**Kick-off: six-axis arm for small welding cells**

Our cell builders weld small steel fabrications. With a torch cable hung outside the arm, they lose time to snagged hoses and to programs that avoid them. They need a floor-standing six-axis industrial robot arm with the torch cable led through the wrist. We plan 600 a year.

**Work**
- Payload 8 kg, its centre of mass up to 150 mm ahead of the tool flange and 100 mm off its axis.
- Reach 1,421 mm from the base's turning axis to the wrist centre.
- A clear 50 mm passage through the wrist.
- A 10 kg wire feeder rides on the elbow. Its bracket has four M8 holes on 100 × 40 mm.
- At least 180°/s on each of the three main axes and 380°/s on each wrist axis.
- At least 300° of swing on the base, 300° of forearm roll and 100° of wrist tilt each way.
- Repeatability 0.05 mm.
- The arm holds any pose with the power off. The three main axes need mechanical end stops that survive a full-speed run-in.

**Fit**
- Existing floor plates have four M16 threads on a 260 mm square and two 10 mm pins, 286 mm apart on a centre line.
- The base, sockets included but without plugs, stays within 420 × 350 mm.
- Arm mass at most 200 kg, for the customers' hoists.
- Tool mounting to ISO 9409-1-63-4-M6 with an 80 h8 spigot. The passage may take the place of the standard's recess.
- The existing cabinet runs on 400 V three-phase and holds the six inverters and the stop circuit. Its leads end in a size 16 B power plug with 40 contacts and a round M17 data plug.

**Surroundings**
- IP54, air of 5 to 45 °C, welding spatter and dust.

Processes and suppliers are open. Please come back with a layout, the drive sizing and a list of what still has to be tested.

**Design reasoning**

I start with the arm stretched out level, because that pose sizes the shoulder. The tool's centre can then be 1.52 m from the shoulder axis: 8 × 9.81 × 1.52 = 119 N·m. The feeder, about 0.86 m out, adds 84 N·m. I estimate the links and their drives at another 330 N·m, so the shoulder must hold about 530 N·m.

At the wrist the tool's centre lies 80 + 150 mm ahead of the tilt axis and 100 mm aside, a lever of 251 mm. That makes 20 N·m, or about 21 with the head. The last axis sees 8 × 9.81 × 0.1 = 8 N·m.

**One link arm beside the forearm**

The shoulder stands 150 mm ahead of the base axis and 450 mm up. The link arm is 610 mm long. The forearm's roll axis runs 200 mm above the elbow, with the wrist centre 630 mm along it. Reach is 150 + 610 + √(200² + 630²) = 1,421 mm.

A fork round the elbow would carry the load evenly, but it needs a second bearing and takes the side where I want the elbow motor. I use a single link arm on one side. It bows outward to pass the base motor and the forearm, while the forearm itself stays in the column's middle plane. Some 50 kg of forearm, elbow, tool and feeder then acts about 67 mm from the far end of the shoulder reducer's case. That is 33 N·m of tilt, a tool turned sideways adds about 20, and the base drive's peak up to 1,220, against a rating of 2,700 N·m. The bow puts torsion into the link, so it is a hollow box about 96 mm wide at the waist with walls of about 12 mm.

A counterbalance would relieve the shoulder, but it adds mass and a moving part. A 2 kW motor of 6.4 N·m through 123 to 1 gives 630 N·m after losses, so I leave it out.

**Drives, axis by axis**

- **A1** turns through a 25/83 spur stage and a hollow 32.5 to 1 cycloidal reducer, 108 to 1 in all. It gives 490 N·m rated and 1,220 peak. I estimate the stretched arm at about 80 kg·m², so it reaches 220°/s in about a quarter of a second.
- **A2** has the same motor, a 25/75 spur stage and a 41 to 1 reducer.
- **A3** needs about 170 N·m. A coaxial 1 kW motor at 105 to 1 gives 265.
- **A4** needs about 25 N·m, with the forearm's own off-centre weight, and has 53.
- **A5** needs 21 and has 25.
- **A6** needs 8 and has 10.

Every motor has a brake. The shoulder's holds 9 × 123 = 1,107 N·m.

The link arm is clamped to the shoulder reducer by 24 M8 screws on a 121 mm circle. At the drive's full 1,850 N·m each carries 1,850 / 0.0605 / 24 = 1.3 kN by friction. The cast aluminium under its head bears about 10 kN of preload; at a friction of 0.15 that holds 1.5 kN.

**Keeping the middle of the wrist empty**

Nested drive tubes round the torch cable would be the classic wrist, but they enclose the cable along the whole forearm. I put the forearm's beam to one side of the roll axis instead, so the cable lies in an open channel between the forearm's root and the head.

The roll reducer is a hollow strain-wave unit of 55 mm bore. A liner 53 mm across turns inside it and leaves the 50 mm passage. Its motor sits beside the bore and drives it by a toothed belt.

Motors at the wrist would crowd the passage. I lay both across the forearm's root, 318 and 379 mm behind the wrist centre, and run two AT5 belts along the beam. A5's belt drives a 50 to 1 unit in the tip. A6's belt drives a shaft through that unit, then a pair of spiral mitre gears.

I could reduce A6 before the mitre gears, but then they carry the full torque and their play shows at the flange. With a 30 to 1 strain-wave unit as the last stage they carry 25 / 30 = 0.8 N·m, and their play is divided by 30. Two shims set the mesh.

**Iron below, aluminium above**

Base and column are ductile iron. Their mass hardly loads the drives, and iron is over twice as stiff as aluminium. Link arm, elbow housing, forearm, its side cover and the wrist head are A356, because each kilogram there hangs on the shoulder.

At 600 a year I sand cast them all. Cores give the gear rooms, the hollow link and the motor bay, and machining is kept to seats, joint faces, holes and a few clearances. The cover behind the root of the forearm is moulded in PC-ABS. Plates and lids are laser-cut S235. The A6 shaft, the spur gears and the tool flange are turned from 42CrMo4, which the gear teeth need for hardening.

**Cables round four moving joints**

Seven cables rise through the base. Twisted straight up the bore, they would take 170° each way in little more than the base's 256 mm of height. An outside loop would lie in the spatter and could snag. So the harness lies in a 1,100 mm greased spiral on a table that turns with the column, and the turn becomes bending. This is why the base is tall.

From the column a 35 mm conduit loops round shoulder and elbow, held 95 mm off the link arm by two brackets. The leads of the two wrist motors cross A4 in a 685 mm coil round a spool. Each motor cable's screen is earthed in the base by its own clamp.

**Putting it together**

The A1 reducer goes on to the column first. Both are lowered on to the base and screwed from below through its open floor, before the cable table and floor cover go in. Shoulder drive, link arm, elbow and finished forearm follow. Belt motors shift in slots to set tension. The A6 pulley has two flanges, so it slides on together with its belt. The harness comes last but for the panel and the covers, let down through a gland; its contacts are pushed into the sockets afterwards. For zeroing, a gauge pin passes a bush on each main axis and drops into a drilled mark.

**Against the brief**

- **Payload:** the static torque is met on all six axes; A2 and A5 are the closest, at about 84 % of their ratings. The tilt load on the A4 and A5 bearings is still to be confirmed with their maker.
- **Reach:** met, 1,421 mm.
- **Passage:** 50 mm as drawn, but not yet assured. Liner and spool have only the general ±0.3 mm, so before release the spool's bore needs +0.3/0 and the liner's +0.4/+0.1, as its press fit narrows it; to be gauged. As cast, one face of the wrist head would lie only 0.1 mm outside it, and paint and casting tolerance could take it below 50. So the head is bored to 51 mm there and left bare, which takes 0.4 mm from that face and leaves a wall of 3.5 mm.
- **Feeder:** met, four M8 threads on 100 × 40 mm on top of the elbow housing.
- **Speed:** met. The slowest main axis does 210°/s, at 35 × 123 = 4,305 rpm of the motor's 4,500. A4 and A5 do 430°/s and A6 630°/s.
- **Travel:** met for roll and tilt, with 330° and −115° to +140°. The base has 340° of swing, of which A1's new shock absorbers must leave 300°.
- **Holding with power off:** met on all six axes. The brakes of A2 to A6 hold 1,107, 472, 99, 87 and 24 N·m against 530, 170, 25, 21 and 8.
- **End stops:** fitted, but not met on A1 and A2; the full-speed run-in is to be tested. I expect to renew the buffers and inspect the castings after one. The stretched arm arrives with ½ × 80 × 3.84² = 590 J, and A1's 9 mm buffer, even squeezed flat, answers with 66 kN at a radius of 180 mm. Most of those 12 kN·m would pass through shoulder bearings rated for 2.7. Before release A1 needs shock absorbers with a far longer stroke: to stay under 2.7 kN·m they take about 590 / 2,700 = 0.22 rad, or 13°, of the 20° to spare at each end, and whether their bodies fit in as well is still to be laid out. About the shoulder I estimate 60 kg·m², or 400 J at 210°/s. A2's 20 mm pads, even squeezed flat, stop that in 0.17 rad with 2.4 kN·m; A1's bearings are rated for 1.76, so A2 needs a longer stroke too. A3's stops need the same sum. Neither change is in the model yet: it still has A1's 9 mm buffers.
- **Repeatability:** to be tested.
- **Mass:** met, about 170 of 200 kg.
- **Floor plate and base size:** met, 370 × 307 of 420 × 350 mm with sockets and earth screw. One pin hole is 10 H7 and the other 10.2 mm, as two close holes could jam on pins 286 mm apart.
- **Tool mounting, cabinet plugs:** met; the flange's 6 mm pin hole is H7.
- **IP54:** to be tested. It relies on beads of sealant under panel, hood, hatch and covers, and on the A4 motor's own sealing, as that sits in the open. Spatter is to be tested on the polyurethane conduit, which may need a sleeve.
- **Temperature:** to be tested. Servomotors are mostly rated at 40 °C, so A2's maker must confirm its torque at 45.

Some weak spots remain. A2's drive could give 1,850 N·m, but that passes through A1's bearings, which are rated for 1,760. So the controller holds A2 to 1,300 N·m, which leaves 460 for the forces at the shoulder, which are still to be worked out. Against the weight, 1,300 − 530 = 770 N·m still lifts the stretched arm to 210°/s in about 0.3 s. The conduit bends far tighter than is usual for its size, at an inner radius of about 47 mm by my estimate, so it is a wearing part; running trials must show whether its loops need widening. The coil round A4 comes down to about 36 mm where 40 is usual, and needs a life test. With shoulder and elbow folded together, only the controller keeps the forearm off the column. Unless the buyer's cabinet has a safety-rated limit for this, which I must ask, the elbow needs another stop.

design.py (build123d, millimetres) builds the pieces and their assembly, and ends with product, the parts list, where each made piece names the folder of its shop programs. Its other words: bodies: what moves as one, the first standing still; joins: how the copies of a body hold; joints: a tree, each at 0 in the pose drawn; couples: gears, screws, belts and cables; order: each copy with the way it comes from, and how far; show: about six seconds of the product at work; stands: false if it is held, hung or bolted down; mounted: what a wall, door or bench holds; yearly: how many are made in a year; spec: the ratings, loads, sizes and flows of such a product; drives: what moves each axis; tools: tool points with their payload; unit: two parts of one bought reducer or screw; harnesses: wires and cables with their ends, holds and runs, cut to length; tolerances: datums, sizes and fits that matter, by piece. Part 1 of 5:

FILE: design.py
"""Six-axis hollow-wrist welding robot: 8 kg payload, 1,421 mm reach, 50 mm passage through the wrist."""
import math
from collections import namedtuple
from functools import cache

from build123d import *


# Each link is drawn in its own frame: x forward or along the link, y along the joint to the robot's left.
# A round piece is a list of corners (diameter, z); a third number is a chamfer there, or a radius if negative.
# An outline is a list of circles (x, y, r) that a taut line runs round anticlockwise; a negative r is a hollow.

# ---- Axes: lengths, ranges, speeds (degrees a second) and the pose
SHOULDER_X, SHOULDER_Z, LINK_L, ELBOW_Z, WRIST_X, FLANGE_X = 150, 450, 610, 200, 630, 80
RANGE = {"A1": (-170, 170), "A2": (-185, 65), "A3": (-120, 180), "A4": (-165, 165), "A5": (-115, 140), "A6": (-350, 350)}
SPEED = {"A1": 220, "A2": 210, "A3": 270, "A4": 430, "A5": 430, "A6": 630}
POSE = {"A1": 55, "A2": -112, "A3": 83.5, "A4": -41, "A5": 24, "A6": 0}
MASTER = {"A1": 0, "A2": -31, "A3": 95}  # where a gauge pin passes the axis's bush and drops into its zero mark
PASSAGE = 50  # for the torch cable
PAYLOAD = 8

# ---- General
STOCK, DRAFT, LEAD_IN = 3, 1, 0.5  # on machined faces of castings; degrees; at the mouth of each seat
SLIP, WIDE_SLIP = 0.04, 0.12  # the play of a pilot, and of a reducer's spigot
LIGHT_PRESS, SNUG, TIGHT, SHRUNK = 0.015, 0.025, 0.08, 0.04  # the interference of bearing rings, of bushes, of pressed tubes, of a gear or flange shrunk in place
PITCH = {3: 0.5, 4: 0.7, 5: 0.8, 6: 1, 8: 1.25, 10: 1.5}
CLEAR = {3: 3.4, 4: 4.5, 5: 5.5, 6: 6.6, 8: 9, 10: 11}
SINK = {3: 6.2, 4: 7.8, 5: 9.5, 6: 11.2, 8: 14, 10: 18}
HEAD = {3: (5.5, 2.5), 4: (7, 3), 5: (8.5, 4), 6: (10, 5), 8: (13, 6), 10: (16, 8)}  # ISO 4762: across, key
KEY = {10: (3, 1.4), 11: (4, 1.8), 12: (4, 1.8), 14: (5, 2.3), 16: (5, 2.3), 19: (6, 2.8)}  # DIN 6885: width, depth in the hub
THIN, SHEET, PLATE, HOLDER_PLATE = 1.9, 3.04, 4.76, 6.35
CORD, GLAND_W, GLAND_H = 2, 2.7, 1.6  # O-rings and their grooves

# ---- Base
FOOT_W, FOOT_H, FOOT_R, FOOT_PAD, FOOT_RELIEF = 307, 21, 22, 62, 3
BOLT_SPAN, BOLT_D, BOLT_SPOT, BOLT_SEAT = 260, 18, 34, 19  # for M16
PIN_Y, PIN_D, PIN_PLAY, PIN_DEPTH = 143, 10, 0.2, 12  # two locating pins; the second has play, so that both holes go over them
BASE_H, DECK_LOW, A1_OUT_Z = 256, 158, 178
BASE_DRUM = [(0, FOOT_RELIEF), (306, FOOT_RELIEF), (306, 20), (299, 26, -8), (292, 231, -2), (297, 234, -2), (297, BASE_H + STOCK), (0, BASE_H + STOCK)]
BASE_CELLAR = [(0, -5), (246, -5), (246, 22, -4), (275, 27, -8), (270, DECK_LOW + 2, -8), (180, DECK_LOW + 2), (170, DECK_LOW - 2), (0, DECK_LOW - 2)]
BASE_WELL = [(0, 181), (180, 181), (181, 174, -3), (268, 174, -10), (268, 230), (272, 236), (272, 270), (0, 270)]  # it widens with the rim, so the wall stays even
SOLE_D, SOLE_Z = 271, 10  # the recess of the cover below the cable table
PANEL_Y, PANEL_Z, PANEL_W, PANEL_H, PANEL_RIM = 180, 82, 186, 112, 16  # connector housing
FIN, FIN_SHELF, FIN_Y = (21, 40, 234), (76, 26, 220), 192  # A1 stop and the shelf that it stands on: width, height, middle
DRAIN_ANGLE, DRAIN_R, DRAIN_Z, DRAIN_RIB, DRAIN_WAY, DRAIN_RING = 135, (48, 145), 166, 22, 6, 12  # A1's oil leaves through the reducer's carrier and the deck
WEEP_D, WEEP_Y, WEEP_Z, WEEP_L = 6, 20, 176, 26  # beside the drain plug; it lets water and leaked oil out of the well round the reducer
TUBE_D, TUBE_BORE, TUBE_COLLAR, TUBE_SEAT, TUBE_LAND, TUBE_RING_Z = 60, 50, 72, 173, 61, 184
CABLE_TUBE = [(TUBE_BORE, 154, -2.5), (TUBE_D + TIGHT, 154, 1), (TUBE_D + TIGHT, TUBE_SEAT), (TUBE_COLLAR - 1, TUBE_SEAT), (TUBE_COLLAR - 1, 177.5),
              (TUBE_LAND - WIDE_SLIP, 177.5), (TUBE_LAND - WIDE_SLIP, 189), (TUBE_D, 191), (TUBE_D, 283.5, 1), (TUBE_BORE, 283.5, -2.5)]

# ---- Cycloidal reducers; z = 0 is the case's seat, and the output looks along +z
Cycloid = namedtuple("Cycloid", "case length spigot depth carrier face bore ratio")
A1_UNIT = Cycloid(222, 46, 182, 8, 168, 58, 71, 32.5)
A2_UNIT = Cycloid(196, 40, 160, 9, 144, 55, 31, 41)
A3_UNIT = Cycloid(148, 48, 116, 9, 102, 64, 27, 105)

# ---- Servomotors with brake and resolver; z = 0 is the flange, and the shaft looks along +z
Servo = namedtuple("Servo", "frame flange length cap cap_l spigot spigot_l circle m shaft shaft_l rotor sockets out")
BIG_SERVO = Servo(110, 12, 152, 76, 44, 95, 6, 130, 8, 19, 40, (62, 75), [(74, 0, -136), (74, 0, -174)], (0, -1, 0))
A3_SERVO = Servo(90, 10, 112, 66, 33, 80, 6, 100, 6, 16, 36, (50, 55), [(66, -4, -100), (66, 15, -122)], (0, 1, 1))
A4_SERVO = Servo(60, 7, 104, 54, 22, 50, 3, 70, 5, 14, 32, (36, 50), [(30, 0, -90), (27, 0, -115)], None)
A5_SERVO = Servo(60, 7, 94, 56, 26, 50, 3, 70, 5, 11, 20, (36, 28), [(28, -12, -111), (28, 12, -111)], None)
A6_SERVO = Servo(42, 7, 100, 40, 26, 30, 3, 48, 3, 10, 32, (24, 48), [(20, 0, -106), (20, 0, -118)], None)
PLUG_D, PLUG_L, SOCKET_L, PLUG_NOSE = 21, 52, 20, (17, 10)  # M17
FLAT_PLUG, SOCKET_BLOCK = (11, 26, 16), (4, 16, 9)

# ---- Spur stages of A1 and A2
MODULE, BACKLASH, PINION_TEETH, A1_TEETH, A2_TEETH, WHEEL_W, PINION_W = 1.5, 0.08, 25, 83, 75, 12, 14
A1_CENTRES, A2_CENTRES = (MODULE * (PINION_TEETH + n) / 2 for n in (A1_TEETH, A2_TEETH))
PINION_D = MODULE * (PINION_TEETH + 2)
PINION_HUB, HUB_GAP, A1_PINION_L, A2_PINION_L, PINION_SCREW_Z = 32, 7, 134, 33, 8
A1_PINION = [(0, 42), (26, 42), (26, 27), (19, 27), (19, 0, LEAD_IN), (PINION_HUB, 0, 1), (PINION_HUB, 70), (35 + LIGHT_PRESS, 70, 1), (35 + LIGHT_PRESS, 83), (39, 83), (39, 88), (28, 98), (28, A1_PINION_L - PINION_W),
             (PINION_D, A1_PINION_L - PINION_W), (PINION_D, A1_PINION_L, 1), (0, A1_PINION_L)]
A2_PINION = [(19, 0, LEAD_IN), (PINION_HUB, 0, 1), (PINION_HUB, A2_PINION_L - PINION_W), (PINION_D, A2_PINION_L - PINION_W), (PINION_D, A2_PINION_L, 1), (19, A2_PINION_L, LEAD_IN)]
A1_RIM, A2_RIM = ([(MODULE * (n + 2), z, 1) for z in (0, WHEEL_W)] for n in (A1_TEETH, A2_TEETH))
A1_WHEEL = [(70 + SLIP, 0, LEAD_IN), *A1_RIM, (70 + SLIP, WHEEL_W, LEAD_IN)]
A2_WHEEL = [(20 + SLIP / 2, 0, LEAD_IN), *A2_RIM, (20 + SLIP / 2, WHEEL_W, LEAD_IN)]
A1_INPUT = [(63, 30), (70, 30), (70, -8.5), (96, -8.5), (96, -16), (70 + LIGHT_PRESS, -16), (70 + LIGHT_PRESS, -39, LEAD_IN), (63, -39)]
A2_INPUT = [(0, 30), (30, 30), (30, -13), (52, -13), (52, -21), (20, -21), (20, -35, LEAD_IN), (17.01, -35), (17.01, -45, LEAD_IN), (0, -45)]
A3_INPUT = [(10, 30), (26, 30), (26, -30), (16, -30, LEAD_IN), (16, -2), (5.5, -2), (5.5, 8), (10, 8)]

# ---- Column
A1_SEAT_Z, TUB_Z, TUB_TOP, A1_MOTOR_Z, A1_MOTOR_ANGLE = 236, 288, 345, 390, 220
COLUMN_BODY = [(0, A1_SEAT_Z - STOCK), (228, A1_SEAT_Z - STOCK), (229, 258, -4), (300, 258, -2), (300, 283, -6), (273, 299, -16), (272, 338, -20), (266, 356, -8), (0, 359)]
COLUMN_TUB = [(0, TUB_Z), (246, TUB_Z, -8), (246, TUB_TOP, -6), (0, TUB_TOP)]
TUB_MOUTH = [(-4, -4, 34), (150, 36, 8), (150, 124, 8), (78, 124, 8), (64, 117, -6), (30, 60, 55), (-30, 60, 55), (-100, 32, 16)]
TUB_WINDOW = [(-38, TUB_Z + 10, 10), (84, TUB_Z + 10, 10), (84, 334, 10), (-38, 334, 10)]
GEAR_ROOM = [(0, 225), (176, 225), (176, 247, -3), (138, 247, -3), (138, 264, -2), (66, 264), (66, 300), (0, 300)]
A1_CEILING, A2_BOSS = (134, 266), (48, 8)  # faces cut over the wheels: diameter, place along the axis
A1_WHEEL_Z, A1_BEARING_Z, A1_SEAL_Z, PINION_BEARING_Z = 252, 265, 276, 300
A1_BEARING, A1_SEAL, PINION_BEARING, A2_BEARING = (70, 90, 10), (60, 80, 8), (35, 55, 10), (17, 35, 10)
# The cable guide turns with the column. Its head closes the cable tube and the gutter of its seal, and holds the gland; its stem takes the cables down into the base untwisted
GUIDE_HEAD, GUIDE_FLANGE, GUIDE_SEAT, GUIDE_TOP = 70, 74, 287, 296
GUIDE_D, GUIDE_BORE, GUIDE_END, GUIDE_FLAT = 47, 25.4, 70, (22, 32)  # the flat for the driver: radius, length
GUIDE_BOSS = [(0, TUB_Z - 2), (92, TUB_Z - 2), (88, GUIDE_TOP - 1, -2), (0, GUIDE_TOP - 1)]
CABLE_GLAND, BUNDLE_D = (40, 1.5, 8, 46, 26), 20  # EN 62444 M40 x 1.5: thread, pitch, its length, across flats, height; the seven cables side by side
GUIDE_CORE, GUIDE_THREAD_END = CABLE_GLAND[0] - CABLE_GLAND[1], GUIDE_TOP - CABLE_GLAND[2] - 2.5
CABLE_GUIDE = [(GUIDE_BORE, GUIDE_END, -4), (GUIDE_D, GUIDE_END, 1), (GUIDE_D, GUIDE_SEAT - 2, -1), (GUIDE_FLANGE - 1, GUIDE_SEAT - 2), (GUIDE_FLANGE - 1, GUIDE_SEAT), (GUIDE_HEAD + TIGHT, GUIDE_SEAT),
               (GUIDE_HEAD + TIGHT, GUIDE_TOP, 1), (CABLE_GLAND[0], GUIDE_TOP), (CABLE_GLAND[0], GUIDE_THREAD_END), (GUIDE_CORE, GUIDE_THREAD_END), (GUIDE_CORE, 281), (GUIDE_BORE, 272)]
CABLE_DRIVER, DRIVER_ANGLE = (82, 32, 24), 80  # an angle on the stem carries the table that the coil lies on: leg, foot, width
TABLE_D, TABLE_Z, TABLE_CLAMP_R = 238, 18, 80
A1_COIL, COIL_R, COIL_LEAD = 1100, 58, 6  # two turns of the harness, at the middle of A1's travel; the first turn as it is wound on; how far the fixed clamp is turned out toward it
PEDESTAL = [(0, 280), (78, 280), (78, 340), (112, 352), (112, 372, -5), (115, 378), (0, 378)]
PEDESTAL_ROOM = [(0, 246), (48, 246), (48, 312), (60, 316), (60, 400), (0, 400)]
PEDESTAL_WEB = ((108, 128), (-24, 24), (TUB_Z - 2, TUB_TOP + 2))
MOTOR_PAD_W, MOTOR_PAD_Z = 116, 376
UPRIGHT_Y, A2_MOTOR_Y, BARREL_R = 27, 33, 101
UPRIGHT = [(44, 284, 6), (102, 284, 6), (130, 328, -22), (SHOULDER_X, SHOULDER_Z, BARREL_R), (38, 488, 24), (34, 408, 20), (8, 362, -30)]
A2_GEAR_ROOM = [(0, -40), (152, -40), (152, -16, -3), (122, -16, -3), (122, 10, -3), (46, 10), (44, 6), (28, 6), (28, 21, -2), (0, 21)]
A2_PINION_ROOM = [(0, -9), (47, -9, -2), (48, 45), (0, 45)]
A2_WHEEL_Y, A2_BEARING_Y = 6, 18
FORK_PAD, FORK_PAD_Y, FORK_PAD_Z, FORK_HOLES = (144, 27), 152, 272.5, 116
FORK_FACE_W, FORK_FACE_Y, PLATE_HOLES = 30, 155, [(-18, 0), (0, -6), (0, 6), (18, 0)]  # raised faces for the transport pockets; small holes between them
STOP_LUG, STOP_LUG_W, A1_BUFFER = [(132, 266, 5), (156, 251, -8), (181, 250, 14), (192, 243, 7), (172, 262, 26), (132, 283, 5)], 20, (180, 249)
STOP_ROOT = ((132, 163), (-22, 22), (259.5, 287))
GAUGE_LUG, GAUGE_LUG_Z = [(-186, 0, 14), (-130, -22, 4), (-130, 22, 4)], (270, 288)
# A2's stops are the ends of one saddle under the reducer. Their faces point to the axis; the saddle arches over the conduit and leans on the tub's roof.
A2_STOP_ANGLES, A2_STOP_R, A2_STOP_Y, A2_STOP_EDGE = (65, 135), (90, 127, 138), (-78, 2), 3  # front and rear; radii of the corners: inner, front, rear
A2_ARCH, HOLDER_ROOM = [(112, 346, 5), (149, 319, -22), (177, 329, 4)], 63
A2_GAUGE_BOSS, A2_GAUGE_W, A2_GAUGE_R = [(200, 500, 5), (222, 505, 5), (218, 535, 10), (180, 541, 5)], 22, 109
BOX_AT, BOX_Z = (-72, 80), 360  # resolver box
BOX_POSTS = [(-102, 58), (-72, 104), (-38, 104)]

# ---- Link arm: bowed outward to pass the A1 motor and the forearm
LINK_SEAT_Y, LINK_EDGE, LINK_WALL = -UPRIGHT_Y - A2_UNIT.face, 10, 12
LINK_PLAN = [(0, 0, 84), (375, -1748, -1700), (LINK_L, 0, 60), (375, 1748, -1700)]
LINK_OUTER = [(-100, -108), (0, -146), (130, -189), (240, -211), (360, -220), (470, -210), (540, -187), (610, -156), (690, -116)]
LINK_INNER = [(-100, -83), (-40, -83), (20, -86), (100, -102), (220, -124), (360, -135), (480, -131), (560, -117), (620, -103), (690, -94)]
LINK_ROOM, LINK_WINDOWS, LINK_WINDOW_D = (100, 530), (215, 400), 26
DISH_R, DISH_DEPTH, DISH_RUN = 36, 10, (0.17, 0.87)
Hub = namedtuple("Hub", "x seat pocket disc floor crown")
A2_HUB, A3_HUB = Hub(0, LINK_SEAT_Y, 140, 94, -102, -109), Hub(LINK_L, -92, 102, 72, -119, -127)
LINK_BOSS_X, LINK_BOSS_Y, LINK_BOSS_Z = 305, -220, 36
LINK_PIPS, LINK_PIP_D = [(86, -179, -50), (540, -191, -34)], 12  # cast pads beside the hubs
LINK_PADS = [(143, -187, -3), (460, -200, 0)]  # for the brackets of the conduit: x, y, slope
LINK_LUG_ANGLE, LINK_LUG_Y, A2_BUFFER_Y = 20, (-32, -81, -122), -55  # the lug's tip, the top of its foot, its root
LINK_LUG = [(104, -9.5, 3), (129, -17.5, 3), (135, -15, 5), (135, 15, 5), (129, 17.5, 3), (104, 9.5, 3)]  # its pads meet the saddle face to face
LINK_LUG_FOOT = [(60, -40, 8), (128, -40, 8), (135, 15, 6), (60, 24, 8)]
A3_LUG, A3_LUG_Y, A3_LUG_ROOT = [(81, -13, 4), (95, -16, 4), (95, 16, 4), (81, 13, 4)], -36, -132  # its flanks point to the axis, and meet the buffers beyond the range
A3_LUG_RIB, A3_LUG_RIB_W = [(92, -132, 3), (124, -132, 3), (92, -50, 3)], 36

# ---- Conduit and its holders
CONDUIT_BORE, CONDUIT_D = 26, 35  # finely corrugated polyurethane, as sold for robots
HOLDER_D, HOLDER_W, HOLDER_H, HOLDER_SPAN, HOLDER_FOOT = 54, 30, 24, 66, (80, 10)
COLUMN_HOLDER_X, ELBOW_HOLDER_R, ELBOW_HOLDER_Y, ELBOW_HOLDER_ANGLE = 149, 133, -18, 30
# Two brackets hold the conduit off the link arm, so that each loop runs along its axis and takes part of the turn as twist.
CONDUIT_RISE, CONDUIT_Z, CONDUIT_LENGTHS = 95, -44, (482, 323.5, 448)  # the shoulder loop, along the link arm, the elbow loop
HOLDER_BRACKET, HOLDER_BEND_R, HOLDER_BRACKET_HOLES = (56, CONDUIT_RISE + HOLDER_FOOT[0] / 2 + 2, HOLDER_W), 5, (24, 46)  # foot, upright, width; from the heel

# ---- Arm housing
A3_SEAT_Y, A3_MOTOR_Y, A3_RECESS = -28, 10, 124
ELBOW_BARREL = [(0, A3_SEAT_Y - STOCK), (157, A3_SEAT_Y - STOCK), (158.5, 0), (157, 26, -4), (0, 26)]
A3_GEAR_ROOM = [(0, -40), (108, -40), (108, -16, -3), (70, -16, -3), (70, 13), (118, 13), (118, 40), (0, 40)]
NECK = [(45, -38, 52, 24), (85, -12, 50, 26), (115, -5, 50, 36), (150, 10, 50, 56), (185, 28, 50, 80)]  # z, back, front, half width
A4_SEAT_X, DRUM_R, DRUM_WALL, DRUM_END = 52, 90, 6, 203
A4_PLATE = [(0, 30), (118, 30), (2 * DRUM_R + 2, 39, -4), (2 * DRUM_R + 2, A4_SEAT_X - 1), (140, A4_SEAT_X - 1), (138, A4_SEAT_X + 2), (0, A4_SEAT_X + 2)]
BELT_CASE_X, BELT_FLOOR_X, BELT_CASE_R, BELT_CASE_WALL = 20, 41, (57, 46), 10
A4_LOBE_R, A4_LOBE_Z, A4_PULLEY_HOLE, A4_PAD = 46, 8, 62, (74, 100, 30)
A3_STOP, A3_STOP_Y, A3_STOP_FOOT = [(-11.5, 79, 2), (11.5, 79, 2), (17, 97, 2), (-17, 97, 2)], -60, 44
A3_BUFFER_Y = -47
A3_GAUGE_BOSS, A3_GAUGE_W, A3_GAUGE_R = [(-18, -68, 4), (8, -84, 10), (36, -62, 4)], 32, 85
A4_STOP, A4_STOP_X, A4_STOP_ANGLE = [(69, -5.5, 2), (86, -10, 2), (86, 10, 2), (69, 5.5, 2)], (172, 189), 60
DRUM_MOUTH = 184  # drum and cover widen to this toward the forearm
DRUM_RING, DRUM_RING_X = (165, 177), (184, 197)  # a closed ring under the cover, on whose faced front the A4 seal runs: bore, outside; from, to
DRUM_RING_CAST = [(DRUM_RING[0] - 4, DRUM_RING_X[0]), (DRUM_RING[1] - 5, DRUM_RING_X[0]), (DRUM_RING[1], DRUM_RING_X[0] + 8), (DRUM_RING[1], DRUM_RING_X[1] + 2), (DRUM_RING[0] - 4, DRUM_RING_X[1] + 2)]
FEEDER_X, FEEDER_Y, FEEDER_Z, FEEDER_BOSS, FEEDER_WEB, FEEDER_THREAD = (60, 160), (30, 70), 305, 20, 8, (8, 16)  # 4 x M8 for the bracket of a 10 kg wire feeder and its torch cable
DRUM_ENTRY, DRUM_ENTRY_L = (132, 58, 119), 38
COVER_WALL, COVER_SCREW_X, COVER_SCREW_Z, COVER_NOTCH = 2.5, (76, 160), 81, 10
COVER_GROOVE_X, COVER_GROOVE_Z, COVER_GROOVE, COVER_PIP = (80, 180), 44, (11, 1.5), 5  # a groove along each side: width, depth; a round pip at each of its ends

# ---- Toothed belts, AT5 x 10: teeth of the belt, the driven pulley and the motor's
BELT_PITCH, BELT_W, BELT_LAND, BELT_BACK, BELT_TOOTH = 5, 10, 0.61, 0.9, (2.5, 3.6, 1.2, 0.2)
GROOVE_DEPTH, GROOVE_W, GROOVE_FLANK, PULLEY_W, SET_SCREW_BACK = 1.1, 2.7, 25, 11, 8.1  # ISO 17396 AT5: the belt rides on the tips of its teeth
GROOVE_R, GROOVE_RELIEF = 1, 0.1  # the round corners of a groove carry the tooth, and its floor lies a little deeper
A4_BELT, A5_BELT, A6_BELT = (96, 52, 34), (165, 40, 30), (180, 32, 20)
A4_BELT_X, A5_BELT_Y, A6_BELT_Y = 30.5, -76.5, -90.5

# ---- A4; z runs along the forearm
WAVE_RATIO, A4_SPIGOT, A4_OUT_X, A4_PILOT, ROOT_X = 50, 110, 104, 72, 205
A4_CASE = [(71, 45), (A4_SPIGOT - WIDE_SLIP, 45, LEAD_IN), (A4_SPIGOT - WIDE_SLIP, A4_SEAT_X), (142, A4_SEAT_X), (142, 64, 1), (126, 64), (126, 100, 1), (109, 100), (109, 78), (71, 78)]
A4_OUTPUT = [(71, 78.4), (108, 78.4), (108, A4_OUT_X, LEAD_IN), (A4_PILOT, A4_OUT_X, LEAD_IN), (A4_PILOT, 98), (71, 98)]
A4_INPUT = [(55, 36), (70, 36, LEAD_IN), (70, 96), (55, 96)]
A4_PULLEY_X, A4_PULLEY_BORE, A4_PULLEY_RIM = 25, 54, 3
SPOOL_CHEEK_X, SPOOL_FLANGE_X, SPOOL_D, SPOOL_WAIST, SPOOL_PILOT, LINER_D, LINER_SEAT = 118, 192, 160, 68, 62, 53, 116
SPOOL = [(LINER_D, A4_OUT_X - 4, LEAD_IN), (A4_PILOT - SLIP, A4_OUT_X - 4, LEAD_IN), (A4_PILOT - SLIP, A4_OUT_X), (106, A4_OUT_X, LEAD_IN), (106, SPOOL_CHEEK_X - 4), (136, SPOOL_CHEEK_X - 4, 1), (136, SPOOL_CHEEK_X),
         (SPOOL_WAIST, SPOOL_CHEEK_X, 3), (SPOOL_WAIST, SPOOL_FLANGE_X, 3), (SPOOL_D, SPOOL_FLANGE_X),
         (SPOOL_D, ROOT_X, 1.5), (SPOOL_PILOT - SLIP, ROOT_X), (SPOOL_PILOT - SLIP, ROOT_X + 4, LEAD_IN), (PASSAGE, ROOT_X + 4, 1), (PASSAGE, LINER_SEAT), (LINER_D, LINER_SEAT)]
SPOOL_CASTING = [(45, 98), (76, 98), (77, 102, -1), (110, 102, -1), (110, 112, -2), (140, 112, -1), (140, 120, -1), (72, 120, -6), (72, 190, -6), (163, 190, -1), (164, ROOT_X + 1.5), (67, ROOT_X + 1.5), (66, 211), (45, 211)]
LINER = [(PASSAGE, 9, 0.5), (LINER_D + TIGHT, 9, 0.3), (LINER_D + TIGHT, LINER_SEAT, LEAD_IN), (PASSAGE, LINER_SEAT)]
V_RING = [(51.8, -7), (61, -7), (63, -3.5), (57, -3), (63, -0.5), (62.5, 0.2), (51.8, -2)]  # z = 0 is the face that its lip runs on
A4_SEAL = [(159, -8), (173, -8), (173, -3.5), (164, -3), (172.5, -0.6), (172, 0.2), (159, -2)]  # likewise; its back lies on the forearm's root
A4_PIN, A4_PIN_R, A4_SLEEVE = (12, 40), 70, (18, 13)  # the stop pin also clocks the forearm on the spool
A4_PIN_SEAT, A4_PIN_WAY, A4_SLEEVE_BORE = A4_PIN[0] - SNUG, A4_PIN[0] + 0.03, 11.5
WRIST_ENTRY, WRIST_ENTRY_D, WRIST_BUNDLE_D = (50, -22), 20, 14
A4_COIL, A4_COIL_R, COIL_TAIL = 685, 58, 61  # the cables of A5 and A6: up to their clip, their radius as laid, behind the clip
COIL_CLAMP, COIL_CLAMP_X, COIL_CLAMP_ANGLE = (WRIST_BUNDLE_D - 0.5, 12, 0.8, 14), 156, -65  # a P-clip on the spool's waist keeps the coil off the A4 stop
COIL_CLAMP_SEAT, COIL_CLAMP_WALL = 32, 8.2  # its spot face: across, and the wall that is left under it

# ---- Forearm and its side cover
SEAM_Y, BEAM_Y, TRAY_Y, FORK_Y, SIDE_Y, TIP_R = -75, -48.5, -61, 79, -110, 50
SWING_D, SWING_Y = 196, -50  # the beam is faced where the wrist head swings past
TIP_BOSS, TIP_BOSS_Y, TIP_BOSS_ANGLE = (13, 53), -65, -7  # carries the zero mark of A5: across, radius of its top
BEAM_POINTS_X, BEAM_POINT_ANGLES, BEAM_POINT_Y = (283, 297), (109, 120), -60  # two pairs of small holes in the beam's underside
FIELD, FIELD_AT, FIELD_SLOPE, SIDE_POINTS = (130, 30, 0.8), (549, 20), -11, [(644, -11), (644, 11)]  # the side cover's sunk field and two small holes
ROOT_DISC = [(0, ROOT_X - STOCK), (DRUM_MOUTH, ROOT_X - STOCK), (DRUM_MOUTH, 218, -8), (150, 232, -10), (0, 232)]
BEAM = [(221, -31, 15), (315, -6, 40), (404, -58, -55), (WRIST_X, 0, TIP_R), (345, -92, 200), (244, 70, 38)]
FORK = [(215, -45, 7), (326, -34, 18), (385, 76, 11), (356, 81, 25), (242, 72, 34)]
BEAM_RAMP = [(340, 40, 5), (432, BEAM_Y + 60, 60), (700, BEAM_Y + 5, 5), (700, 40, 5)]
FORK_NOSE = ((398, 0, 83), (0.72, 0.32, 0.61))  # a point on the facet over the far prong, and its normal
FORK_EDGE, CHANNEL_R, CHANNEL_FLARE = 4, 30, [(0, 352), (59, 352), (90, 385), (90, 410), (0, 410)]
MOTOR_BAY = [(224, 41, 6), (348, 41, 6), (348, 93, 6), (240, 77, 22)]
PRONG_ROOM, PRONG_Y = [(223, -37, 7), (320, -33, 11), (346, 38, 8), (223, 39, 7)], (36, 72)
BEAM_POCKET, BEAM_POCKET_Y, ROOT_THREAD = [(238, -31, 6), (322, -31, 6), (342, 1, 6), (238, 1, 6)], -40, (5, 15)
HATCH, HATCH_LAP = [(240, -24, 6), (314, -24, 6), (332, 42, 6), (240, 42, 6)], 11
RIM, SIDE_WALL, SIDE_BOSS_D, SIDE_GRIP = 6, 4, 13, 9.5
# The side cover leaves the seam in line with the beam's flanks and arches over to a narrow ridge above the belts.
SIDE_RIDGE = [(229, 20, 5), (318, 30, 15), (396, -40, -76), (WRIST_X + 2, 0, 6), (343, -92, 152), (233, 51, 9)]
SIDE_ARCH, SIDE_SECTIONS = [(0, 0), (0.022, 0.5), (0.02, 0.8), (0.4, 0.96), (1, 1)], 10  # control points, as shares of the way from rim to ridge: across, up
SIDE_SCREWS = [(217, -33), (216, 62), (383, 4), (562, -28), (450, 82), (585, 53), (670, 14)]
WRIST_MOTOR_Z, PLATE_SLOT, PLATE_SCREW_Z = 67, 4, 17
PLATE_PAD, PLATE_PAD_Y = (128, 30, 4, 284, 21), -62  # the faced pad that both motor plates lie on: length, width, corner, middle

# ---- A5 and A6; z runs from the wrist centre toward the side cover
A5_OUT, A5_SEAT, A5_WALL, A5_WALL_D, A5_SPIGOT, A5_POCKET, A5_PILOT = 45, 64, 70, 72, 48, 94, 77
A5_CASE = [(41, 47), (69.2, 47), (69.2, A5_SEAT, LEAD_IN), (A5_SPIGOT, A5_SEAT), (A5_SPIGOT, 67, LEAD_IN), (41, 67)]
A5_PILOT_END, A5_RING_Z = 39.5, 42  # an O-ring on the output's pilot closes the head's gear room
A5_OUTPUT = [(41, 43), (70, 43), (70, A5_PILOT_END), (A5_PILOT, A5_PILOT_END, LEAD_IN), (A5_PILOT, A5_OUT), (92, A5_OUT), (92, 58, LEAD_IN), (70, 58), (70, 46.5), (41, 46.5)]
# Both bearings are tight on the shaft and slide in their seats. A wave spring behind the second draws the first on to a shim, which sets the mitre wheel.
SHAFT_BEARING, SHAFT_BEARING_AT, A5_PULLEY_PILOT, A5_INPUT_END = (12, 21, 5), (46, 75), 24, 73
WHEEL_SHIM, WAVE_SPRING = (17.5, 20.8, 0.5), (17.6, 20.6, 0.25, 2.2)  # bore, outside, thickness, height
CREEP_CORD, CREEP_GROOVE = 1, (22.7, 1.3)  # an O-ring keeps the second bearing from creeping in the pulley
WHEEL_SHIM_Z, CREEP_RING_Z = SHAFT_BEARING_AT[0] + SHAFT_BEARING[2], SHAFT_BEARING_AT[1] + SHAFT_BEARING[2] / 2
A5_INPUT = [(SHAFT_BEARING[1], 46, 0.3), (40, 46), (40, 71), (A5_PULLEY_PILOT, 71), (A5_PULLEY_PILOT, A5_INPUT_END, 0.3), (18, A5_INPUT_END), *((d, WHEEL_SHIM_Z + WHEEL_SHIM[2]) for d in (18, SHAFT_BEARING[1]))]
A5_PULLEY_BORE = [(18.5, 82), (18.5, 80.7), (SHAFT_BEARING[1], 80.7), (SHAFT_BEARING[1], 73.5, 0.3), (A5_PULLEY_PILOT, 73.5), (A5_PULLEY_PILOT, 71, 0.3)]
A6_PULLEY_RECESS, A6_PULLEY_RIM = 30, 55
A6_PULLEY_BORE = [(A6_PULLEY_RECESS, 96, 0.3), (A6_PULLEY_RECESS, 92), (12, 92, 0.3), (12, 80, 0.3), (14.8, 80), (14.8, 81), (17.5, 81), (17.5, 84), (A6_PULLEY_RIM, 84), (A6_PULLEY_RIM, 85)]
CLIP_GROOVE, CLIP_AT, SHAFT_KEY_AT, SHAFT_KEY_L = (11.5, 1.1), (31.9, 93.5), (39.5, 86.5), 10
A6_PULLEY_FLANGE = [(12.2, 92), (A6_PULLEY_RECESS + SHRUNK, 92, LEAD_IN), (A6_PULLEY_RECESS + SHRUNK, 96.1), (50, 96.1), (A6_PULLEY_RIM, 96.4), (A6_PULLEY_RIM, 97.3), (24, 97.3, 0.3), (24, CLIP_AT[1]), (12.2, CLIP_AT[1])]
JOURNAL, HUB_SEAT = 12.005, 11.98  # the middle of k5
WHEEL_BORE = 11.98  # the middle of P7: the mitre wheel is pressed home against the first bearing
A6_SHAFT = [(0, 30), (JOURNAL, 30, LEAD_IN), (JOURNAL, 51), (14.6, 51), (14.6, 75), (JOURNAL, 75), (JOURNAL, 79.7), (HUB_SEAT, 80), (HUB_SEAT, 96.5, LEAD_IN), (0, 96.5)]
MITRE_MODULE, MITRE_TEETH, MITRE_BORE, MITRE_SPIRAL = 1.5, 48, 58, 35
MITRE_LEAD = -430  # the ring gear turns as its teeth slide into those of the wheel
MITRE_RIM = [(61, 34.4), (66.8, 31.5), (74.1, 34.9), (68, 38)]
MITRE_WHEEL = [(WHEEL_BORE, 33, 0.3), (24, 33), (26, 35), (58, 35), *MITRE_RIM, (26, 39), (22, 45), (14.8, 45), (14.8, 46), (WHEEL_BORE, 46)]
MITRE_RING = [(MITRE_BORE, 34.4), *MITRE_RIM, (64, 38), (64, 43), (MITRE_BORE, 43, LEAD_IN)]

# ---- Wrist head; z runs from the wrist centre toward the tool
HEAD_D, HEAD_FACE, HEAD_INNER, A6_SPIGOT, A6_SEAL, A6_SEAL_X = 95, 48, 25.5, 78, (52, 62, 5), 22
CASE_SHIM = (78.4, 94.6, 0.46)  # sets the ring gear: bore, outside, thickness; it is also cut 0.3, 0.38 and 0.61 thick, and chosen by backlash and contact mark
HEAD_SEAT = HEAD_FACE - CASE_SHIM[2]
HEAD_RING = [(0, 18), (68, 19.5, -3), (HEAD_D, 39, -6), (HEAD_D, HEAD_FACE + 2), (0, HEAD_FACE + 3)]
HEAD_HUB = [(0, HEAD_INNER - 0.4), (97, HEAD_INNER + 0.5, -2), (97, A5_OUT + 2), (0, A5_OUT + 3)]
HEAD_BORES = [(54, 14), (A6_SEAL[1], A6_SEAL_X), (76, 30.5), (A6_SPIGOT, 41.5)]  # diameter, floor
HUB_BORES, HUB_GROOVE = [(30, 29), (A5_PILOT, 33)], (60, 76, 30.5)  # the groove is for the mitre wheel's teeth
HEAD_WEB, HEAD_LUG, HEAD_LUG_Z = ((15, 46), (-43, -14), (-38, 38)), (15, 14, 4, 40), -54
# The A6 reducer is the last stage: the mitre gears turn its input sleeve, and its output carries the flange
A6_RATIO, CASE_END, A6_OUT_X, A6_PILOT, FLANGE_RING_X = 30, 69, 68, 57, 65
A6_RING_X = 44.7  # an O-ring on the case's spigot closes the gear room inside the shim
A6_CASE = [(66, 42), (A6_SPIGOT - SLIP, 42, LEAD_IN), (A6_SPIGOT - SLIP, HEAD_FACE), (HEAD_D, HEAD_FACE), (HEAD_D, CASE_END), (80, CASE_END, LEAD_IN), (80, 66.5), (75.8, 66.5), (75.8, 55), (60.8, 55), (60.8, 44), (66, 44)]
A6_OUTPUT = [(53, 55.4), (75, 55.4), (75, A6_OUT_X, LEAD_IN), (A6_PILOT, A6_OUT_X, LEAD_IN), (A6_PILOT, 61.5), (53, 61.5)]
A6_INPUT = [(53, 35), (MITRE_BORE + SHRUNK, 35, LEAD_IN), (MITRE_BORE + SHRUNK, 43), (60, 43), (60, 55), (53, 55)]
GUARD_RING = [(76, CASE_END - 2), (80 - WIDE_SLIP, CASE_END - 2, 0.4), (80 - WIDE_SLIP, CASE_END), (94, CASE_END), (94, 73.5, 0.4), (76, 73.5, 0.4)]
# ISO 9409-1-63-4-M6 with its 80 h8 spigot; the passage, 50 H7, stands in place of its recess
TOOL_SPIGOT, TOOL_CIRCLE, TOOL_THREAD, TOOL_PIN = (80, 6), 63, (6, 8), (6, 7)  # diameter, depth
TOOL_FLANGE = [(PASSAGE, 20, 0.3), (A6_SEAL[0], 20, LEAD_IN), (A6_SEAL[0], 62), (A6_PILOT - SLIP, 62, LEAD_IN), (A6_PILOT - SLIP, A6_OUT_X), (75, A6_OUT_X, 0.3), (75, FLANGE_X - TOOL_SPIGOT[1]),
               (TOOL_SPIGOT[0], FLANGE_X - TOOL_SPIGOT[1], 0.3), (TOOL_SPIGOT[0], FLANGE_X, LEAD_IN), (PASSAGE, FLANGE_X, 1)]

# ---- Resolver box and board
BOX_L, BOX_W, BOX_H, BOX_WALL, BOX_FLANGE = 112, 92, 122, 4, 7
BOARD_L, BOARD_W, BOARD_T, BOARD_HOLES, STANDOFF_L = 94, 74, 1.6, (84, 64), 100
BOX_ENTRY, BOX_ENTRY_D = (8, -8), 25
RESOLVER_LINES = ("EXC{0}", "GND", "SIN{0}_P", "SIN{0}_N", "COS{0}_P", "COS{0}_N", "TEMP{0}", "GND", "SHIELD")
DATA_LINES = ("+24V", "GND", "RS485_A", "RS485_B", "SHIELD")

# ---- Small parts
LOCK_WASHER = (6.4, 11, 0.7)  # DIN 6798 A
BUFFER, STOP_PIN = (22, 9, 6, 6), (12, 15, 8, 9)  # across, high, stud, its length
STOP_PAD, STOP_PAD_HOLES = (46, 28, 20), 24
GAUGE_HOLE, COLUMN_PORT, ARM_PORT, FORK_THREAD, LINK_THREAD = 8, 24, 45, (10, 16), (8, 12)
ZERO_MARK = (3, 1.5)  # drilled points that a gauge finds when an axis is zeroed
GAUGE_BUSH = [(4, -15), (GAUGE_HOLE + SNUG, -15, LEAD_IN), (GAUGE_HOLE + SNUG, 0), (12, 0), (12, 3, 0.5), (4, 3)]
OIL_PLUG = (10, 1, 8, 14, 3)  # DIN 908 M10 x 1: thread, pitch, length, collar, its height
POWER_WINDOW, POWER_INSERT, DATA_WINDOW, INSERT_BACK = (86, 35), (80, 33), 18, 10
CABLE_BUSH = [(WRIST_BUNDLE_D, -2, -1.5), (23, -2), (23, 0), (WRIST_ENTRY_D, 0), (WRIST_ENTRY_D, 10, 1), (WRIST_BUNDLE_D, 10, -1)]
HARNESS_CLAMP = (BUNDLE_D, 12, 0.8, 16)  # bore, width, band, from its middle to its screw
SCREEN_CLAMP, SCREEN_PITCH, SCREEN_FAN = (6.2, 10, 0.5, 10), 11, 90  # bore, length, band, height of the cable; from clamp to clamp, and to the harness clamp
EARTH_BAR, EARTH_WAY = (76, 7, 8), 4
COLUMN_PLATE = [(-36, -10, 5), (36, -10, 5), (36, 10, 5), (-12, 25, -10), (-40, 42, 10), (-54, 58, 10), (-52, 24, -11)]
ELBOW_PLATE = [(-36, -10, 5), (36, -10, 5), (36, 10, 5), (0, 36, 10), (-36, 10, 5)]
A4_MOTOR_PLATE, A5_MOTOR_PLATE, A6_MOTOR_PLATE = (100, 74, 28), (88, 62, 6, 14), (80, 52, 6, 18)  # length, width, corner, shift
BASE_BRACKET, BRACKET_TIP, BRACKET_R = (168, 28, 84), (92, 34), 3  # shelf, leg, width; where the shelf narrows, and to what


# ======================================================================== Places
X, Y, Z = Vector(1, 0, 0), Vector(0, 1, 0), Vector(0, 0, 1)
UP = (Align.CENTER, Align.CENTER, Align.MIN)
CUT = Mode.SUBTRACT


def at(point, way=Z, across=None):
    """A place at point, with its z along way and its x along across."""
    return Plane(point, across or (Y if abs(Vector(way).X) > 0.99 else X - Vector(way) * Vector(way).X), way).location


def polar(r, angle):
    return r * math.cos(math.radians(angle)), r * math.sin(math.radians(angle))


def circle_of(place, d, count, z=0, start=0, skip=()):
    """Places evenly spaced on a circle of diameter d."""
    return [place * Pos(*polar(d / 2, start + 360 * k / count), z) for k in range(count) if k not in skip]


def flank(first, second):
    """The middle of an outline's side between two circles of one size, its z outward."""
    a, b = Vector(*first[:2]), Vector(*second[:2])
    out = (b - a).cross(Z).normalized()
    return at((a + b) / 2 + out * first[2], out, Z)


def pitch_r(teeth):
    return teeth * BELT_PITCH / (2 * math.pi)


def centres(belt):
    """The distance at which a belt is taut on its two pulleys."""
    free = (belt[0] - (belt[1] + belt[2]) / 2) * BELT_PITCH / 4
    return free + math.sqrt(free ** 2 - (pitch_r(belt[1]) - pitch_r(belt[2])) ** 2 / 2)


OVER, ALONG, ACROSS = Rot(180, 0, 0), at((0, 0, 0), X), at((0, 0, 0), -Y)
BASE = Location()
COLUMN = Rot(0, 0, POSE["A1"] - 90)
LINK = COLUMN * Pos(SHOULDER_X, 0, SHOULDER_Z) * Rot(0, POSE["A2"], 0)
ARM = LINK * Pos(LINK_L, 0, 0) * Rot(0, POSE["A3"], 0)
FORE = ARM * Pos(0, 0, ELBOW_Z) * Rot(POSE["A4"], 0, 0)
WRIST = FORE * Pos(WRIST_X, 0, 0) * Rot(0, POSE["A5"], 0)

# On the base
PANEL_AT, SOLE_AT = at((0, PANEL_Y, PANEL_Z), Y, -X), at((0, 0, SOLE_Z), -Z)
POWER_AT, DATA_AT = PANEL_AT * Pos(-20, 16, PLATE), PANEL_AT * Pos(56, -18, PLATE)
BASE_BRACKET_AT = at((30, PANEL_Y, 76), -Z, -Y)
SHELF = Pos(BASE_BRACKET_AT.position)
SCREEN_ROW, EARTH_BAR_AT = SHELF * Pos(2, -70, 0) * Rot(0, 0, 20), SHELF * Pos(0, -13, 0)
SCREEN_CLAMPS = [SCREEN_ROW * Pos((k - 2.5) * SCREEN_PITCH, 0, 0) for k in range(6)]
EARTH_WAYS = [EARTH_BAR_AT * at(((k - 3) * SCREEN_PITCH, -EARTH_BAR[1] / 2, EARTH_BAR[2] / 2), -Y) for k in range(7)]
HARNESS_CLAMP_AT = SCREEN_ROW * Rot(0, 0, COIL_LEAD / 2) * Pos(0, -SCREEN_FAN, 0) * Rot(0, 0, 180 + COIL_LEAD / 2)
DRAIN_PLUG, DRAIN_AT = Rot(0, 0, DRAIN_ANGLE) * at((DRAIN_R[1], 0, DRAIN_Z), X), Rot(0, 0, DRAIN_ANGLE) * Pos(DRAIN_R[0], 0, A1_OUT_Z)
DRAIN_L = DRAIN_R[1] - DRAIN_R[0] + DRAIN_WAY / 2
WEEP_AT = Rot(0, 0, DRAIN_ANGLE) * at((DRAIN_R[1], WEEP_Y, WEEP_Z), X)
# On the column
A1_AT = at((0, 0, A1_SEAT_Z), -Z)
A1_MOTOR_XY = polar(A1_CENTRES, A1_MOTOR_ANGLE)
A1_MOTOR_AT = at((*A1_MOTOR_XY, A1_MOTOR_Z), -Z)
A1_ROTOR_AT = A1_MOTOR_AT * Rot(0, 0, -A1_MOTOR_ANGLE)
A1_WHEEL_AT = Pos(0, 0, A1_WHEEL_Z) * Rot(0, 0, A1_MOTOR_ANGLE)
GUIDE_AT = Rot(0, 0, DRIVER_ANGLE)
DRIVER_AT, TABLE_AT = GUIDE_AT * at((GUIDE_FLAT[0], 0, TABLE_Z), X, Z), GUIDE_AT * Pos(0, 0, TABLE_Z - SHEET)
TABLE_CLAMP_AT = TABLE_AT * at((TABLE_CLAMP_R, 0, SHEET), Z, -X)
SHOULDER = at((SHOULDER_X, 0, SHOULDER_Z), Y)
A2_AT = at((SHOULDER_X, -UPRIGHT_Y, SHOULDER_Z), -Y, -X)
A2_MOTOR_AT, A2_ROTOR_AT = (at((SHOULDER_X - A2_CENTRES, A2_MOTOR_Y, SHOULDER_Z), -Y, across) for across in (-Z, -X))
A2_WHEEL_AT = at((SHOULDER_X, A2_WHEEL_Y, SHOULDER_Z), -Y, -X)
BOX = Pos(*BOX_AT, BOX_Z)
BOARD_AT = BOX * Pos(0, 0, SHEET + STANDOFF_L + BOARD_T) * OVER
COLUMN_PLATE_AT = Pos(COLUMN_HOLDER_X, 0, TUB_Z + 1)
A1_BUFFERS = [at((A1_BUFFER[0], s * STOP_LUG_W / 2, A1_BUFFER[1]), Y * s) for s in (-1, 1)]
FORK_THREADS = [at((i * FORK_HOLES / 2, j * FORK_FACE_Y, FORK_PAD_Z), Y * j) for j in (-1, 1) for i in (-1, 1)]
COLUMN_POINTS = [at((x, -FORK_PAD_Y, FORK_PAD_Z + z), -Y) for x, z in PLATE_HOLES]
COLUMN_GAUGES = [Pos(GAUGE_LUG[0][0], 0, GAUGE_LUG_Z[1]), SHOULDER * Pos(*polar(A2_GAUGE_R, MASTER["A2"] - LINK_LUG_ANGLE)) * OVER]
COLUMN_GAUGE_L = (GAUGE_LUG_Z[1] - GAUGE_LUG_Z[0], A2_GAUGE_W)
COLUMN_PLUGS = [Pos(0, 58, TUB_Z - 2), *(SHOULDER * Pos(*polar(48, a), UPRIGHT_Y - 2) for a in (-60, 75))]
# On the link arm
A2_CARRIER_AT, A3_CARRIER_AT = at((0, -UPRIGHT_Y, 0), -Y), at((LINK_L, A3_SEAT_Y, 0), -Y)
LINK_PADS_AT = [Pos(x, y, 0) * Rot(0, 0, slope) * at((0, 0, 0), -Y, Z) for x, y, slope in LINK_PADS]
HOLDER_BRACKETS_AT = [pad * Pos(CONDUIT_Z + HOLDER_H, 0, 0) for pad in LINK_PADS_AT]
LINK_HOLDERS_AT = [heel * at((0, 0, CONDUIT_RISE), -X, Z) for heel in HOLDER_BRACKETS_AT]
LINK_THREADS = [at((LINK_BOSS_X, LINK_BOSS_Y, s * LINK_BOSS_Z), -Y) for s in (-1, 1)]
LINK_LUG_AT = ACROSS * Rot(0, 0, LINK_LUG_ANGLE)
A2_BUFFERS = [LINK_LUG_AT * Pos(0, 0, -A2_BUFFER_Y) * flank(*LINK_LUG[k:k + 2]) for k in (0, 4)]
# On the arm housing
ELBOW = at((0, 0, 0), Y)
A3_AT, A3_MOTOR_AT = at((0, A3_SEAT_Y, 0), -Y), at((0, A3_MOTOR_Y, 0), -Y)
A4_AT = at((0, 0, ELBOW_Z), X)
A4_MOTOR_AT = at((A4_SEAT_X + HOLDER_PLATE, centres(A4_BELT), ELBOW_Z), -X, -Z)
A3_STOP_AT = Rot(0, 90 - ELBOW_HOLDER_ANGLE, 0)
ELBOW_PLATE_AT = A3_STOP_AT * Pos(0, ELBOW_HOLDER_Y, ELBOW_HOLDER_R - HOLDER_H - HOLDER_PLATE)
A3_BUFFERS = [A3_STOP_AT * ACROSS * Pos(0, 0, -A3_BUFFER_Y) * flank(A3_STOP[k - 1], A3_STOP[k]) for k in (0, 2)]
ARM_GAUGE = Rot(0, -MASTER["A3"], 0) * at((-A3_GAUGE_R, A3_SEAT_Y + 2, 0), -Y)
ARM_PLUGS = [Rot(0, a, 0) * Pos(0, -2, 77) for a in (-67.5, -157.5)]
FEEDER_THREADS = [Pos(x, y, FEEDER_Z) for x in FEEDER_X for y in FEEDER_Y]
# On the forearm and the wrist head
A5_MOTOR_X, A6_MOTOR_X = (WRIST_X - math.sqrt(centres(belt) ** 2 - WRIST_MOTOR_Z ** 2) for belt in (A5_BELT, A6_BELT))
A5_MOTOR_AT, A6_MOTOR_AT = (at((x, PLATE_PAD_Y, WRIST_MOTOR_Z), -Y, -Z) for x in (A5_MOTOR_X, A6_MOTOR_X))
A5_AT = Pos(WRIST_X, 0, 0) * ACROSS
A5_BELT_AT, A6_BELT_AT = (at((WRIST_X, 0, 0), -Y, Vector(x - WRIST_X, 0, WRIST_MOTOR_Z)) for x in (A5_MOTOR_X, A6_MOTOR_X))
A5_ROTOR_AT, A6_ROTOR_AT = A5_BELT_AT * Pos(centres(A5_BELT), 0, -PLATE_PAD_Y), A6_BELT_AT * Pos(centres(A6_BELT), 0, -PLATE_PAD_Y)

HATCH_AT = at((0, FORK_Y + THIN, 0), -Y)
COIL_CLAMP_AT = ALONG * Rot(0, 0, COIL_CLAMP_ANGLE) * at((PASSAGE / 2 + COIL_CLAMP_WALL, 0, COIL_CLAMP_X), X, Z)
COIL_SEAT_AT = ALONG.inverse() * COIL_CLAMP_AT * Pos(COIL_CLAMP[3] / 2, 0, 0)
A4_PIN_AT = ALONG * Pos(*polar(A4_PIN_R, A4_STOP_ANGLE + 180), SPOOL_FLANGE_X)
A5_PIN_AT = at((WRIST_X - 56, SWING_Y, 12), Y)
TIP_BOSS_AT = Pos(WRIST_X, TIP_BOSS_Y, 0) * Rot(0, -TIP_BOSS_ANGLE, 0) * Pos(TIP_BOSS[1], 0, 0) * Rot(0, 0, 2 * DRAFT) * ALONG
BEAM_POINTS = [*(Pos(0, BEAM_POINT_Y, 0) * at((x, 0, BEAM[0][1] - BEAM[0][2]), -Z) for x in BEAM_POINTS_X),
               *(ACROSS * Pos(*BEAM[2][:2], -BEAM_POINT_Y) * Rot(0, 0, a) * at((-BEAM[2][2], 0, 0), -X) for a in BEAM_POINT_ANGLES)]
SIDE_COVER_POINTS = [at((x, SIDE_Y + 1, z), -Y) for x, z in SIDE_POINTS]
# Zero marks: A1 to A3 have one that faces a gauge bush, A4 and A5 a pair, A6 one that lines up with the flange's pin hole
BASE_MARKS = [Rot(0, 0, MASTER["A1"]) * Pos(0, -GAUGE_LUG[0][0], FIN[2] + FIN[1] / 2 - 0.8)]
LINK_MARKS = [LINK_LUG_AT * at((A2_GAUGE_R, 0, -LINK_LUG_Y[0]), -Z), at((LINK_L - A3_GAUGE_R, A3_LUG_Y, 0), Y)]
ARM_MARKS = [at((DRUM_END - 10, DRUM_MOUTH / 2, ELBOW_Z), Y)]
FORE_MARKS = [at((ROOT_X + 5, 0, -DRUM_MOUTH / 2), -Z), TIP_BOSS_AT]
HEAD_MARKS = [at((0, -38, 48.5), Z), at((HEAD_LUG[3], 0, HEAD_LUG_Z), -Z)]

# Screws: thread, length, the thickness that they pass, and the seats of their heads in the link's frame
Screws = namedtuple("Screws", "m length grip spots")


def motor_screws(servo, place, length):
    return Screws(servo.m, length, servo.flange, circle_of(place * OVER, servo.circle, 4, servo.flange, 45))


def holder_screws(place, length):
    return Screws(6, length, HOLDER_FOOT[1], [place * Pos(s * HOLDER_SPAN / 2, 0, HOLDER_FOOT[1]) for s in (-1, 1)])


PANEL_SCREWS = Screws(5, 12, PLATE, [PANEL_AT * Pos(i * (PANEL_W - PANEL_RIM) / 2, j * (PANEL_H - PANEL_RIM) / 2, PLATE) for i in (-1, 0, 1) for j in (-1, 1)])
POWER_SCREWS = Screws(4, 10, 5, [POWER_AT * Pos(i * 51.5, j * 16, 5) for i in (-1, 1) for j in (-1, 1)])  # size 16 B housing: 103 x 32
DATA_SCREWS = Screws(3, 8, 3, circle_of(DATA_AT, 28, 4, 3, 45))
BASE_BRACKET_SCREWS = Screws(5, 12, PLATE, [BASE_BRACKET_AT * at((-PLATE, y, 19), -X) for y in (-22, 22)])
EARTH_POINTS, PANEL_EARTH = [at((0, -149, 32), -Y), at((66, PANEL_Y - 20, 53), Y)], PANEL_AT * Pos(56, 24, 0) * OVER
EARTH_SCREWS = Screws(6, 12, LOCK_WASHER[2], [place * Pos(0, 0, LOCK_WASHER[2]) for place in EARTH_POINTS])
PANEL_EARTH_SCREWS = Screws(6, 8, LOCK_WASHER[2], [PANEL_EARTH * Pos(0, 0, LOCK_WASHER[2])])
HARNESS_CLAMP_SCREWS, TABLE_CLAMP_SCREWS = (Screws(4, 6, 2 * HARNESS_CLAMP[2], [place * Pos(HARNESS_CLAMP[3], 0, 2 * HARNESS_CLAMP[2])]) for place in (HARNESS_CLAMP_AT, TABLE_CLAMP_AT))
DRIVER_SCREWS = Screws(4, 10, SHEET, [DRIVER_AT * Pos(x, 0, SHEET) for x in (60, 75)])
TABLE_SCREWS = Screws(4, 6, SHEET, [TABLE_AT * Pos(x, 0, 2 * SHEET) for x in (35, 48)])
SCREEN_CLAMP_SCREWS = Screws(3, 5, SCREEN_CLAMP[2], [place * Pos(0, 0, SCREEN_CLAMP[2]) for place in SCREEN_CLAMPS])
EARTH_BAR_SCREWS = Screws(3, 12, EARTH_BAR[2], [EARTH_BAR_AT * Pos(s * 2.5 * SCREEN_PITCH, 0, EARTH_BAR[2]) for s in (-1, 1)])
BRACKET_THREADS = (BASE_BRACKET_SCREWS, HARNESS_CLAMP_SCREWS, SCREEN_CLAMP_SCREWS, EARTH_BAR_SCREWS)
SOLE_SCREWS = Screws(4, 10, THIN, circle_of(SOLE_AT, SOLE_D - 14, 6, THIN))
A1_OUT_SCREWS = Screws(10, 35, A1_OUT_Z - DECK_LOW, circle_of(at((0, 0, DECK_LOW), -Z), 140, 12))
A1_CASE_SCREWS = Screws(10, 60, A1_UNIT.length, circle_of(A1_AT, 204, 8, A1_UNIT.length, 22.5 - A1_MOTOR_ANGLE))
A1_WHEEL_SCREWS = Screws(5, 12, 6.5, circle_of(A1_WHEEL_AT, 85, 6, 6.5))
A2_WHEEL_SCREWS = Screws(5, 12, 6.5, circle_of(A2_WHEEL_AT * OVER, 38, 6, 6.5 - WHEEL_W))
A1_MOTOR_SCREWS, A2_MOTOR_SCREWS = (motor_screws(BIG_SERVO, place, 25) for place in (A1_MOTOR_AT, A2_MOTOR_AT))
A2_CASE_SCREWS = Screws(8, 50, A2_UNIT.length, circle_of(A2_AT, 179, 24, A2_UNIT.length, 7.5))
BOX_SCREWS = Screws(5, 12, SHEET, [Pos(x, y, BOX_Z + SHEET) for x, y in BOX_POSTS])
HOOD_SCREWS = Screws(3, 10, BOX_FLANGE, [BOX * Pos(i * 40, j * (BOX_W / 2 + 6), SHEET + BOX_FLANGE) for i in (-1, 1) for j in (-1, 1)])
STANDOFFS = [BOX * Pos(i * BOARD_HOLES[0] / 2, j * BOARD_HOLES[1] / 2, SHEET) for i in (-1, 1) for j in (-1, 1)]
STANDOFF_STUDS = Screws(3, 6, 0, STANDOFFS)
BOARD_SCREWS = Screws(3, 8, BOARD_T, [spot * Pos(0, 0, STANDOFF_L + BOARD_T) for spot in STANDOFFS])
COLUMN_PLATE_SCREWS = Screws(6, 16, HOLDER_PLATE, [COLUMN_PLATE_AT * Pos(x, y, HOLDER_PLATE) for x, y in ((-40, 42), (-54, 58))])
COLUMN_HOLDER_SCREWS, ELBOW_HOLDER_SCREWS = (holder_screws(place * Pos(0, 0, HOLDER_PLATE), 16) for place in (COLUMN_PLATE_AT, ELBOW_PLATE_AT))
LOWER_HOLDER_SCREWS, UPPER_HOLDER_SCREWS = (holder_screws(place, 16) for place in LINK_HOLDERS_AT)
LOWER_BRACKET_SCREWS, UPPER_BRACKET_SCREWS = (Screws(6, 16, PLATE, [heel * Pos(x, 0, PLATE) for x in HOLDER_BRACKET_HOLES]) for heel in HOLDER_BRACKETS_AT)
FRONT_PAD_SCREWS, REAR_PAD_SCREWS = (Screws(4, 10, 2, [place * Pos(s * STOP_PAD_HOLES / 2, 0, 2) for s in (-1, 1)]) for place in A2_BUFFERS)
A2_OUT_SCREWS = Screws(8, 30, 18, circle_of(at((0, A2_HUB.seat, 0), -Y), 121, 24, 18))
A3_OUT_SCREWS = Screws(6, 35, 25, circle_of(at((LINK_L, A3_HUB.seat, 0), -Y), 88, 18, 25))
A3_CASE_SCREWS = Screws(6, 60, A3_UNIT.length, circle_of(A3_AT, 134, 16, A3_UNIT.length, 11.25))
A3_MOTOR_SCREWS = motor_screws(A3_SERVO, A3_MOTOR_AT, 20)
